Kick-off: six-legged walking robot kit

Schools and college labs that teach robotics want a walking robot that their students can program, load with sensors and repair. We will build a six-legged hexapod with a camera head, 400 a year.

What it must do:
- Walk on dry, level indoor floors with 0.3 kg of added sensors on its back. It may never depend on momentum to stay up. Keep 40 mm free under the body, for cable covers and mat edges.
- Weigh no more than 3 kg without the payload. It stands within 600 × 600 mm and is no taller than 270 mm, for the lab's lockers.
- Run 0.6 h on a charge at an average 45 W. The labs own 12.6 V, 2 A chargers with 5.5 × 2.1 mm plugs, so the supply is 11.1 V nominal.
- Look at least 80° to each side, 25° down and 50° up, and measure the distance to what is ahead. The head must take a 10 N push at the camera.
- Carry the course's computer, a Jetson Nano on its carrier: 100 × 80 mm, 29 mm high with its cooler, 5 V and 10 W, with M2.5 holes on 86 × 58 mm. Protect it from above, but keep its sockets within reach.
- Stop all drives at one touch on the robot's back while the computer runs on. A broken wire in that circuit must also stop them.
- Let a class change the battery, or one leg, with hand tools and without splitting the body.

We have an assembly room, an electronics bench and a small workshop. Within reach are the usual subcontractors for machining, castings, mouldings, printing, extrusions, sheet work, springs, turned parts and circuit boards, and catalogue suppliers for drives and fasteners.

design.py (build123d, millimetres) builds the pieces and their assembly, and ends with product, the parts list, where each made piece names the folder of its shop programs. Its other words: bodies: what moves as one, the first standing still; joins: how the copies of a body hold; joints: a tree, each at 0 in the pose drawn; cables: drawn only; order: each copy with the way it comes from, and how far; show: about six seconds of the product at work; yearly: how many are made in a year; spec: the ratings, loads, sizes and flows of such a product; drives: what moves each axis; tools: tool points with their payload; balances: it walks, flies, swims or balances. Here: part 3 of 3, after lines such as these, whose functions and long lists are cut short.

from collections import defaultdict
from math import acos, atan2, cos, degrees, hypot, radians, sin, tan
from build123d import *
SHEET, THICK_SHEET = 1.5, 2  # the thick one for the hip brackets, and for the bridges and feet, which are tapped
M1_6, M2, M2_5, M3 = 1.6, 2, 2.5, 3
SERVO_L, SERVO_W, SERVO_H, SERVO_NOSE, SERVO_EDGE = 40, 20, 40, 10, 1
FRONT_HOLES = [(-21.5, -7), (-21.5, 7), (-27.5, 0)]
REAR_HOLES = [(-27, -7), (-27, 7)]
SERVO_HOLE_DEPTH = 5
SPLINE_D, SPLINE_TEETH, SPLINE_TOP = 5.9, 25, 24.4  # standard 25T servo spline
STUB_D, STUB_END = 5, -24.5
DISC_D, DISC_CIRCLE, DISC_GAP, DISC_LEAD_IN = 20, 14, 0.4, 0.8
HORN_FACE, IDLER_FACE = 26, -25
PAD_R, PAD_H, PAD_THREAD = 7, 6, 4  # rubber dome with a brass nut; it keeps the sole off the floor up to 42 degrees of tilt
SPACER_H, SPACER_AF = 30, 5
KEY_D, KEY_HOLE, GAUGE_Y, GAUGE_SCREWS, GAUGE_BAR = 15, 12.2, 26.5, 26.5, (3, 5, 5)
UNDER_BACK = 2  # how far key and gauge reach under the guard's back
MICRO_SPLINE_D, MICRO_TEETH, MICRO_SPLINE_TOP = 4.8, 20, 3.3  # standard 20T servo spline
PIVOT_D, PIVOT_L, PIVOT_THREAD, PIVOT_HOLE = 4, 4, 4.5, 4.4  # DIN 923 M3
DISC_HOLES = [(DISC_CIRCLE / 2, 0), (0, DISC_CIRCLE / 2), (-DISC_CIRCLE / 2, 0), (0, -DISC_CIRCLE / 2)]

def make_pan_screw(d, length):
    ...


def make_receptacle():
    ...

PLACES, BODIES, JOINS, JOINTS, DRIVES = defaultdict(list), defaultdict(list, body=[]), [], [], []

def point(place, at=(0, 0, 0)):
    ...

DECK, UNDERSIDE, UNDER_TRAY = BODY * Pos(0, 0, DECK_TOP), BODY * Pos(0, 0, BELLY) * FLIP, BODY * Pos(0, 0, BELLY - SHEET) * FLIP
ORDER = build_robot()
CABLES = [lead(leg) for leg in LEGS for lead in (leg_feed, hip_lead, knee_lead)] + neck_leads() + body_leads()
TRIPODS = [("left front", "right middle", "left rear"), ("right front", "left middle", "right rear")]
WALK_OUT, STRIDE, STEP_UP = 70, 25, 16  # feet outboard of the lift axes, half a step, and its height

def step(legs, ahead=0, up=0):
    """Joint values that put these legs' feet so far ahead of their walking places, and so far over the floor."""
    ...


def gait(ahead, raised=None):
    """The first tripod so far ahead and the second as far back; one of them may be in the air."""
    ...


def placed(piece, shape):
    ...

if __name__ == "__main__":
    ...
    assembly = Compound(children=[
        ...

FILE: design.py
        *placed("Computer screw", make_pan_screw(M2_5, 8)),  # Computer screw
        *placed("Gauge screw", make_pan_screw(M2, 3)),  # Gauge screw
        *placed("Receptacle", make_receptacle()),  # Receptacle
    ])


def sheet(folder):
    return {"folder": folder, "material": "aluminium 5052-H32", "finish": "#1d1e22 anodised"}


def plastic(folder, material, colour):
    return {"folder": folder, "material": material, "finish": colour + " plastic"}


def standard(name):
    return {"bought": name, "finish": "blackened steel"}


def unit(name, material, finish, grams, threads=()):
    return {"bought": name, "material": material, "finish": finish, "grams": grams, "threads": list(threads)}


def tapped(d, holes, z0, z1):
    return [{"male": False, "d": d, "pitch": {M2: 0.4, M2_5: 0.45, M3: 0.5}[d], "from": [x, y, z0], "to": [x, y, z1]} for x, y in holes]


CENTRE = [(0, 0)]
BUS_SERVO = "double-shaft serial bus servo 40 x 20 x 40, 9 to 12.6 V, 2.9 N m stall at 12 V and 2.7 A, metal gears 345:1, two ball bearings, potentiometer, current sensing and overload cut-out"
HEAD_SERVO = "micro servo 23 x 12 x 24, 5 V, 0.16 N m stall at 0.7 A, metal gears, potentiometer"
SONAR_UNIT, CAMERA_UNIT = "ultrasonic module HC-SR04, 5 V 15 mA", "USB camera module 1080p with lens and lamp, 5 V 1 W"
COMPUTER_UNIT = "single-board computer Jetson Nano 4 GB on its carrier, with the active heat sink that has its fan let in, 100 x 80 x 29 over all, 5 V 10 W"

product = {
    "name": "Six-legged robot",
    "yearly": 400,
    "pieces": {
        "Top deck": sheet("top_deck"), "Bottom deck": sheet("bottom_deck"), "Belly tray": sheet("belly_tray"), "Side wall": sheet("side_wall"), "Front plate": sheet("front_plate"), "Rear plate": sheet("rear_plate"),
        "Battery clamp": sheet("battery_clamp"), "Guard": sheet("guard"), "Hip bracket": sheet("hip_bracket"), "Thigh channel": sheet("thigh_channel"),
        "Shin": sheet("shin"), "Shin bridge": sheet("shin_bridge"), "Foot": sheet("foot"),
        "Neck base": plastic("neck_base", "PA12", "black"), "Yoke": plastic("yoke", "PA12", "black"), "Cradle": plastic("cradle", "PA12", "#12367c"),
        "Head front": plastic("head_front", "ABS", "#34343a"), "Head back": plastic("head_back", "ABS", "#34343a"),
        "Driver board": {"folder": "driver_board", "material": "FR4", "finish": "black"},
        "Servo front": unit(BUS_SERVO, "PA6-GF30", "black plastic", 18, tapped(M2, FRONT_HOLES, SERVO_H / 2, SERVO_H / 2 - SERVO_HOLE_DEPTH)),
        "Servo band": unit(BUS_SERVO, "aluminium 6063-T6", "#5b8fe6 anodised", 25),
        "Servo rear": unit(BUS_SERVO, "PA6-GF30", "black plastic", 9, tapped(M2, REAR_HOLES, -SERVO_H / 2, SERVO_HOLE_DEPTH - SERVO_H / 2) + tapped(M3, CENTRE, STUB_END, STUB_END + SERVO_HOLE_DEPTH + 1)),
        "Servo sockets": unit(BUS_SERVO, "PA6", "white plastic", 1),
        "Servo output": unit(BUS_SERVO, "steel C45", "steel", 2, tapped(M3, CENTRE, SPLINE_TOP, SPLINE_TOP - SERVO_HOLE_DEPTH - 1)),
        "Horn": unit("25T disc horn 20 mm", "aluminium 6061-T6", "#18181a anodised", 3, tapped(M2_5, DISC_HOLES, HORN_FACE, SERVO_H / 2 + SHEET + DISC_GAP)),
        "Idler": unit("idler disc 20 mm", "aluminium 6061-T6", "#18181a anodised", 2.2, tapped(M2_5, DISC_HOLES, IDLER_FACE, -SERVO_H / 2 - SHEET - DISC_GAP)),
        "Servo plug": unit("keyed three-pin servo bus plug", "PA6", "white plastic", 0.3),
        "Foot pad": unit("rubber dome foot 14 x 6 with a brass nut M2.5 moulded in", "rubber", "black rubber", 1, tapped(M2_5, CENTRE, 0, -PAD_THREAD)),
        "Micro servo case": unit(HEAD_SERVO, "ABS", "#141c34 plastic", 12),
        "Micro servo output": unit(HEAD_SERVO, "brass C360", "brass", 1, tapped(M2, CENTRE, MICRO_SPLINE_TOP, MICRO_SPLINE_TOP - SERVO_HOLE_DEPTH)),
        "Pan horn": unit("20T two-arm horn 32 mm", "PA6", "white plastic", 0.4), "Tilt horn": unit("20T disc horn 17 mm", "PA6", "white plastic", 0.5),
        "Sonar board": unit(SONAR_UNIT, "FR4", "blue plastic", 4), "Sonar can": unit(SONAR_UNIT, "aluminium 6061-T6", "aluminium", 2),
        "Sonar mesh": unit(SONAR_UNIT, "stainless steel 304", "#30343c paint", 0.1), "Sonar crystal": unit(SONAR_UNIT, "stainless steel 304", "nickel", 0.5),
        "Camera board": unit(CAMERA_UNIT, "FR4", "green plastic", 5), "Camera lens": unit(CAMERA_UNIT, "glass", "#1440c8 plastic", 3), "Camera lamp": unit(CAMERA_UNIT, "acrylic", "#b01830 plastic", 0.2),
        "Computer board": unit(COMPUTER_UNIT, "FR4", "#121a16 plastic", 60), "Computer ports": unit(COMPUTER_UNIT, "stainless steel 304", "steel", 25),
        "Computer cooler": unit(COMPUTER_UNIT, "aluminium 6063-T6", "#18181a anodised", 50),
        "USB plug": unit("angled USB-A plug of the camera's lead", "PVC", "black plastic", 4), "Header plug": unit("2 x 20 header plug, 3 A a pin, with polarising keys in cavities 27 and 38", "PBT-GF30", "black plastic", 3),
        "Radio": unit("USB Wi-Fi and Bluetooth adaptor with built-in aerial, 5 V 1 W", "ABS", "black plastic", 2),
        "Receptacle": unit("insulated push-on receptacle 4.8 x 0.8", "PA6", "red plastic", 0.6),
        "Battery": unit("hard-case lithium battery pack 3S 11.1 V 3200 mAh 20C with protection, balancer, thermistor and XT60 lead", "ABS", "black plastic", 250),
        "Cushion": unit("self-adhesive foam pad 36 x 36 x 3", "foam", "black foam", 0.3),
        "Main switch": {"bought": "SWITCH rocker", "finish": "black plastic"}, "Charge socket": {"bought": "JACK 5.5x2.1"}, "Socket nut": {"bought": "ISO4035 M8x1"},
        "Pivot insert": {"bought": "INSERT M3x4"}, "Horn insert": {"bought": "INSERT M2x3"}, "Clinch nut": {"bought": "CLINCH M3"}, "Computer nut": {"bought": "CLINCH M2.5"},
        "Touch key": unit("flat snap-in lit touch key 12 mm, latching, 3.3 V, with a sourcing output that is on only while it is powered and set to run", "PC", "#e4eadc plastic", 2),
        "Charge gauge": unit("four-bar charge gauge 3S, 12 V 5 mA", "FR4", "#dfe3e3 plastic", 3, tapped(M2, [(side * GAUGE_SCREWS / 2, 0) for side in (-1, 1)], 0, -UNDER_BACK)),
        "Grommet": unit("oval rubber grommet 36 x 14", "rubber", "black rubber", 1),
        "Cable bush": unit("moulded strain relief of the camera's lead", "rubber", "black rubber", 0.3),
        "Cable clip": unit("self-adhesive flat cable clip 8 x 10", "PA6", "black plastic", 0.2),
        "Neck shim": unit("nylon shim washer 8 x 20 x 0.5, from a set of 0.1 to 1", "PA6", "black plastic", 0.15),
        "Sonar washer": unit("nylon washer 2 x 4 x 1", "PA6", "black plastic", 0.01),
        "Computer bush": unit("nylon spacer 2.7 x 5 x 3", "PA6", "black plastic", 0.05),
        "Spacer": unit("hexagon spacer M2.5 x 30", "aluminium 6061-T6", "#18181a anodised", 1.4, tapped(M2_5, CENTRE, 0, SPACER_H)),
        "Pivot screw": unit("shoulder screw DIN 923 M3 x 4", "steel C45", "blackened steel", 1, [{"male": True, "d": M3, "pitch": 0.5, "from": [0, 0, 0], "to": [0, 0, -PIVOT_THREAD]}]),
        # Every machine screw in a metal thread, but for the tray's and the guard's, is set with medium threadlocker, which has no join of its own
        "Horn screw": standard("ISO7045 M2.5x5"), "Short screw": standard("ISO7045 M2.5x4"), "Centre screw": standard("ISO7045 M3x5"), "Servo screw": standard("ISO7045 M2x6"),
        "Shin screw": standard("ISO7045 M2x4"), "Small screw": standard("ISO7045 M2x5"), "Small nut": standard("ISO4032 M2"), "Base screw": standard("ISO7045 M2x8"),
        "Frame screw": standard("ISO7380 M3x5"), "Tray screw": standard("ISO7380 M3x6"), "Computer screw": standard("ISO7045 M2.5x8"), "Gauge screw": standard("ISO7045 M2x3"),
        "Sonar screw": standard("ISO7045 M1.6x6"), "Sonar nut": standard("ISO4032 M1.6"),
        "Ear screw": standard("TAPPING 2.2x6.5"), "Head screw": standard("TAPPING 2.2x13"),
    },
    "bodies": dict(BODIES),
    "joins": JOINS,
    "joints": JOINTS,
    "drives": DRIVES,  # with the payload a lift servo gives 0.6 N m at most in the wide stand on six feet, and 0.9 in the tripod gait, for which the feet are drawn in
    "balances": True,
    "tools": [{"on": "Top deck-1", "at": point(DECK), "payload_kg": 0.3}],
    # Supply rails
    #   BAT 11.1 V, 20 A: the battery, by its 2.5 mm2 XT60 lead (30 A) to J1 and the 20 A blade fuse F1. It gives 4 A on average, 10.5 A at a step's peak, 13.5 A as the robot rises.
    #   VSYS 11.1 V, 2.6 A: BAT through the resettable fuse F2 and the main switch (10 A, J2). It feeds the converter U5 and the gauge.
    #   VBAT 11.1 V, 18 A: BAT through the transistor Q2, which starts softly. It feeds every drive, and is on only while both the controller and the stop key hold it on.
    #     The stop is the touch key on the guard's back. Set to run, it feeds 3.3 V to the line KEY, which Q2 needs; R28 pulls that line down.
    #     A touch, a pulled plug, a broken core or a dead key therefore cuts the drives by wire, and the computer runs on. A command by radio, a lost link and the main switch cut them too.
    #   +5V_PC 5 V, 4 A: converter U5 on VSYS.   +3V3 3.3 V, 0.3 A: regulator U7 on +5V_PC.   +5V 5 V, 3 A: converter U6 on VBAT.
    #   Charge 12.6 V, 2 A: from the mains charger (constant current, then constant voltage) by the socket to J16, the resettable fuse F9 and the ideal diode U8 with Q5, which keeps the socket dead.
    #     It drops 20 mV as the current ends, so the pack reaches 4.19 V a cell and 35 Wh: 0.78 h at 45 W.
    # Motors, sensors and fan
    #   Swing, lift and knee servos: driver and potentiometer inside each; VBAT and the serial bus from J3 to J8, one chain of three leads a leg, each behind its own electronic breaker (U13 to U18, Q13 to Q18).
    #     Plugs and leads bear 3 A for good, and above that it trips, whatever the firmware does: in 0.4 s on two stalled servos (5 A), in 0.2 s on three, on a short at once. A stop resets it.
    #     A leg takes 1.5 A in the gait, 2 A as the robot rises, 2.8 A with all three servos at their rated torque, and 2.5 A for one at stall. Each servo reports its current, and the controller keeps a leg under 3 A.
    #   Pan and tilt servos: driver and potentiometer inside each; ground (brown), +5V (red) and a pulse (orange) from pads 1 to 3 of J10 and J11, 0.7 A at stall. No servo has a brake.
    #   Computer: six wires from J9.1 to J9.6 to its header's pins 2 and 4 (+5V_PC), 6 and 9 (ground), 10 (from the controller's TX) and 8 (to its RX). Its fan runs from its own fan socket.
    #   Camera: 5 V and data from the computer, by the USB lead that loops round the neck. Radio: in the USB socket under the camera's.
    #   Ultrasonic module: +5V_PC, trigger and echo at J13. Charge gauge (VSYS) and touch key (+3V3, KEY, ground): one plug at J14. The inertial sensor is on the driver board.
    # Each lead ends in a keyed plug (JST VH or XH, XT60) in a socket that the driver board carries; these plugs are left out
    "cables": CABLES,
    "order": ORDER,
    "show": [
        {"move": {"head pan": 50, "head tilt": 35, "left front lift": 35, "left front knee": -75, "left front swing": -25}, "seconds": 0.8},
        {"move": {"head pan": -55, "head tilt": -15, "left front swing": 25}, "seconds": 0.7},
        {"move": {"head pan": 0, "head tilt": 0, "left front lift": 0, "left front knee": 0, "left front swing": 0}, "seconds": 0.7},
        *[{"move": step(pair, up=up), "seconds": 0.25} for pair in zip(TRIPODS[0], TRIPODS[1][::-1]) for up in (STEP_UP, 0)],
        *[{"move": move, "seconds": 0.3} for move in (gait(0, 0), gait(STRIDE), gait(0, 1), gait(-STRIDE), gait(0, 0), gait(STRIDE), gait(0, 1), gait(0))],
    ],
    "spec": {"grams": 2750, "volts": 11.1, "watts": 45, "run_hours": 0.6},
}
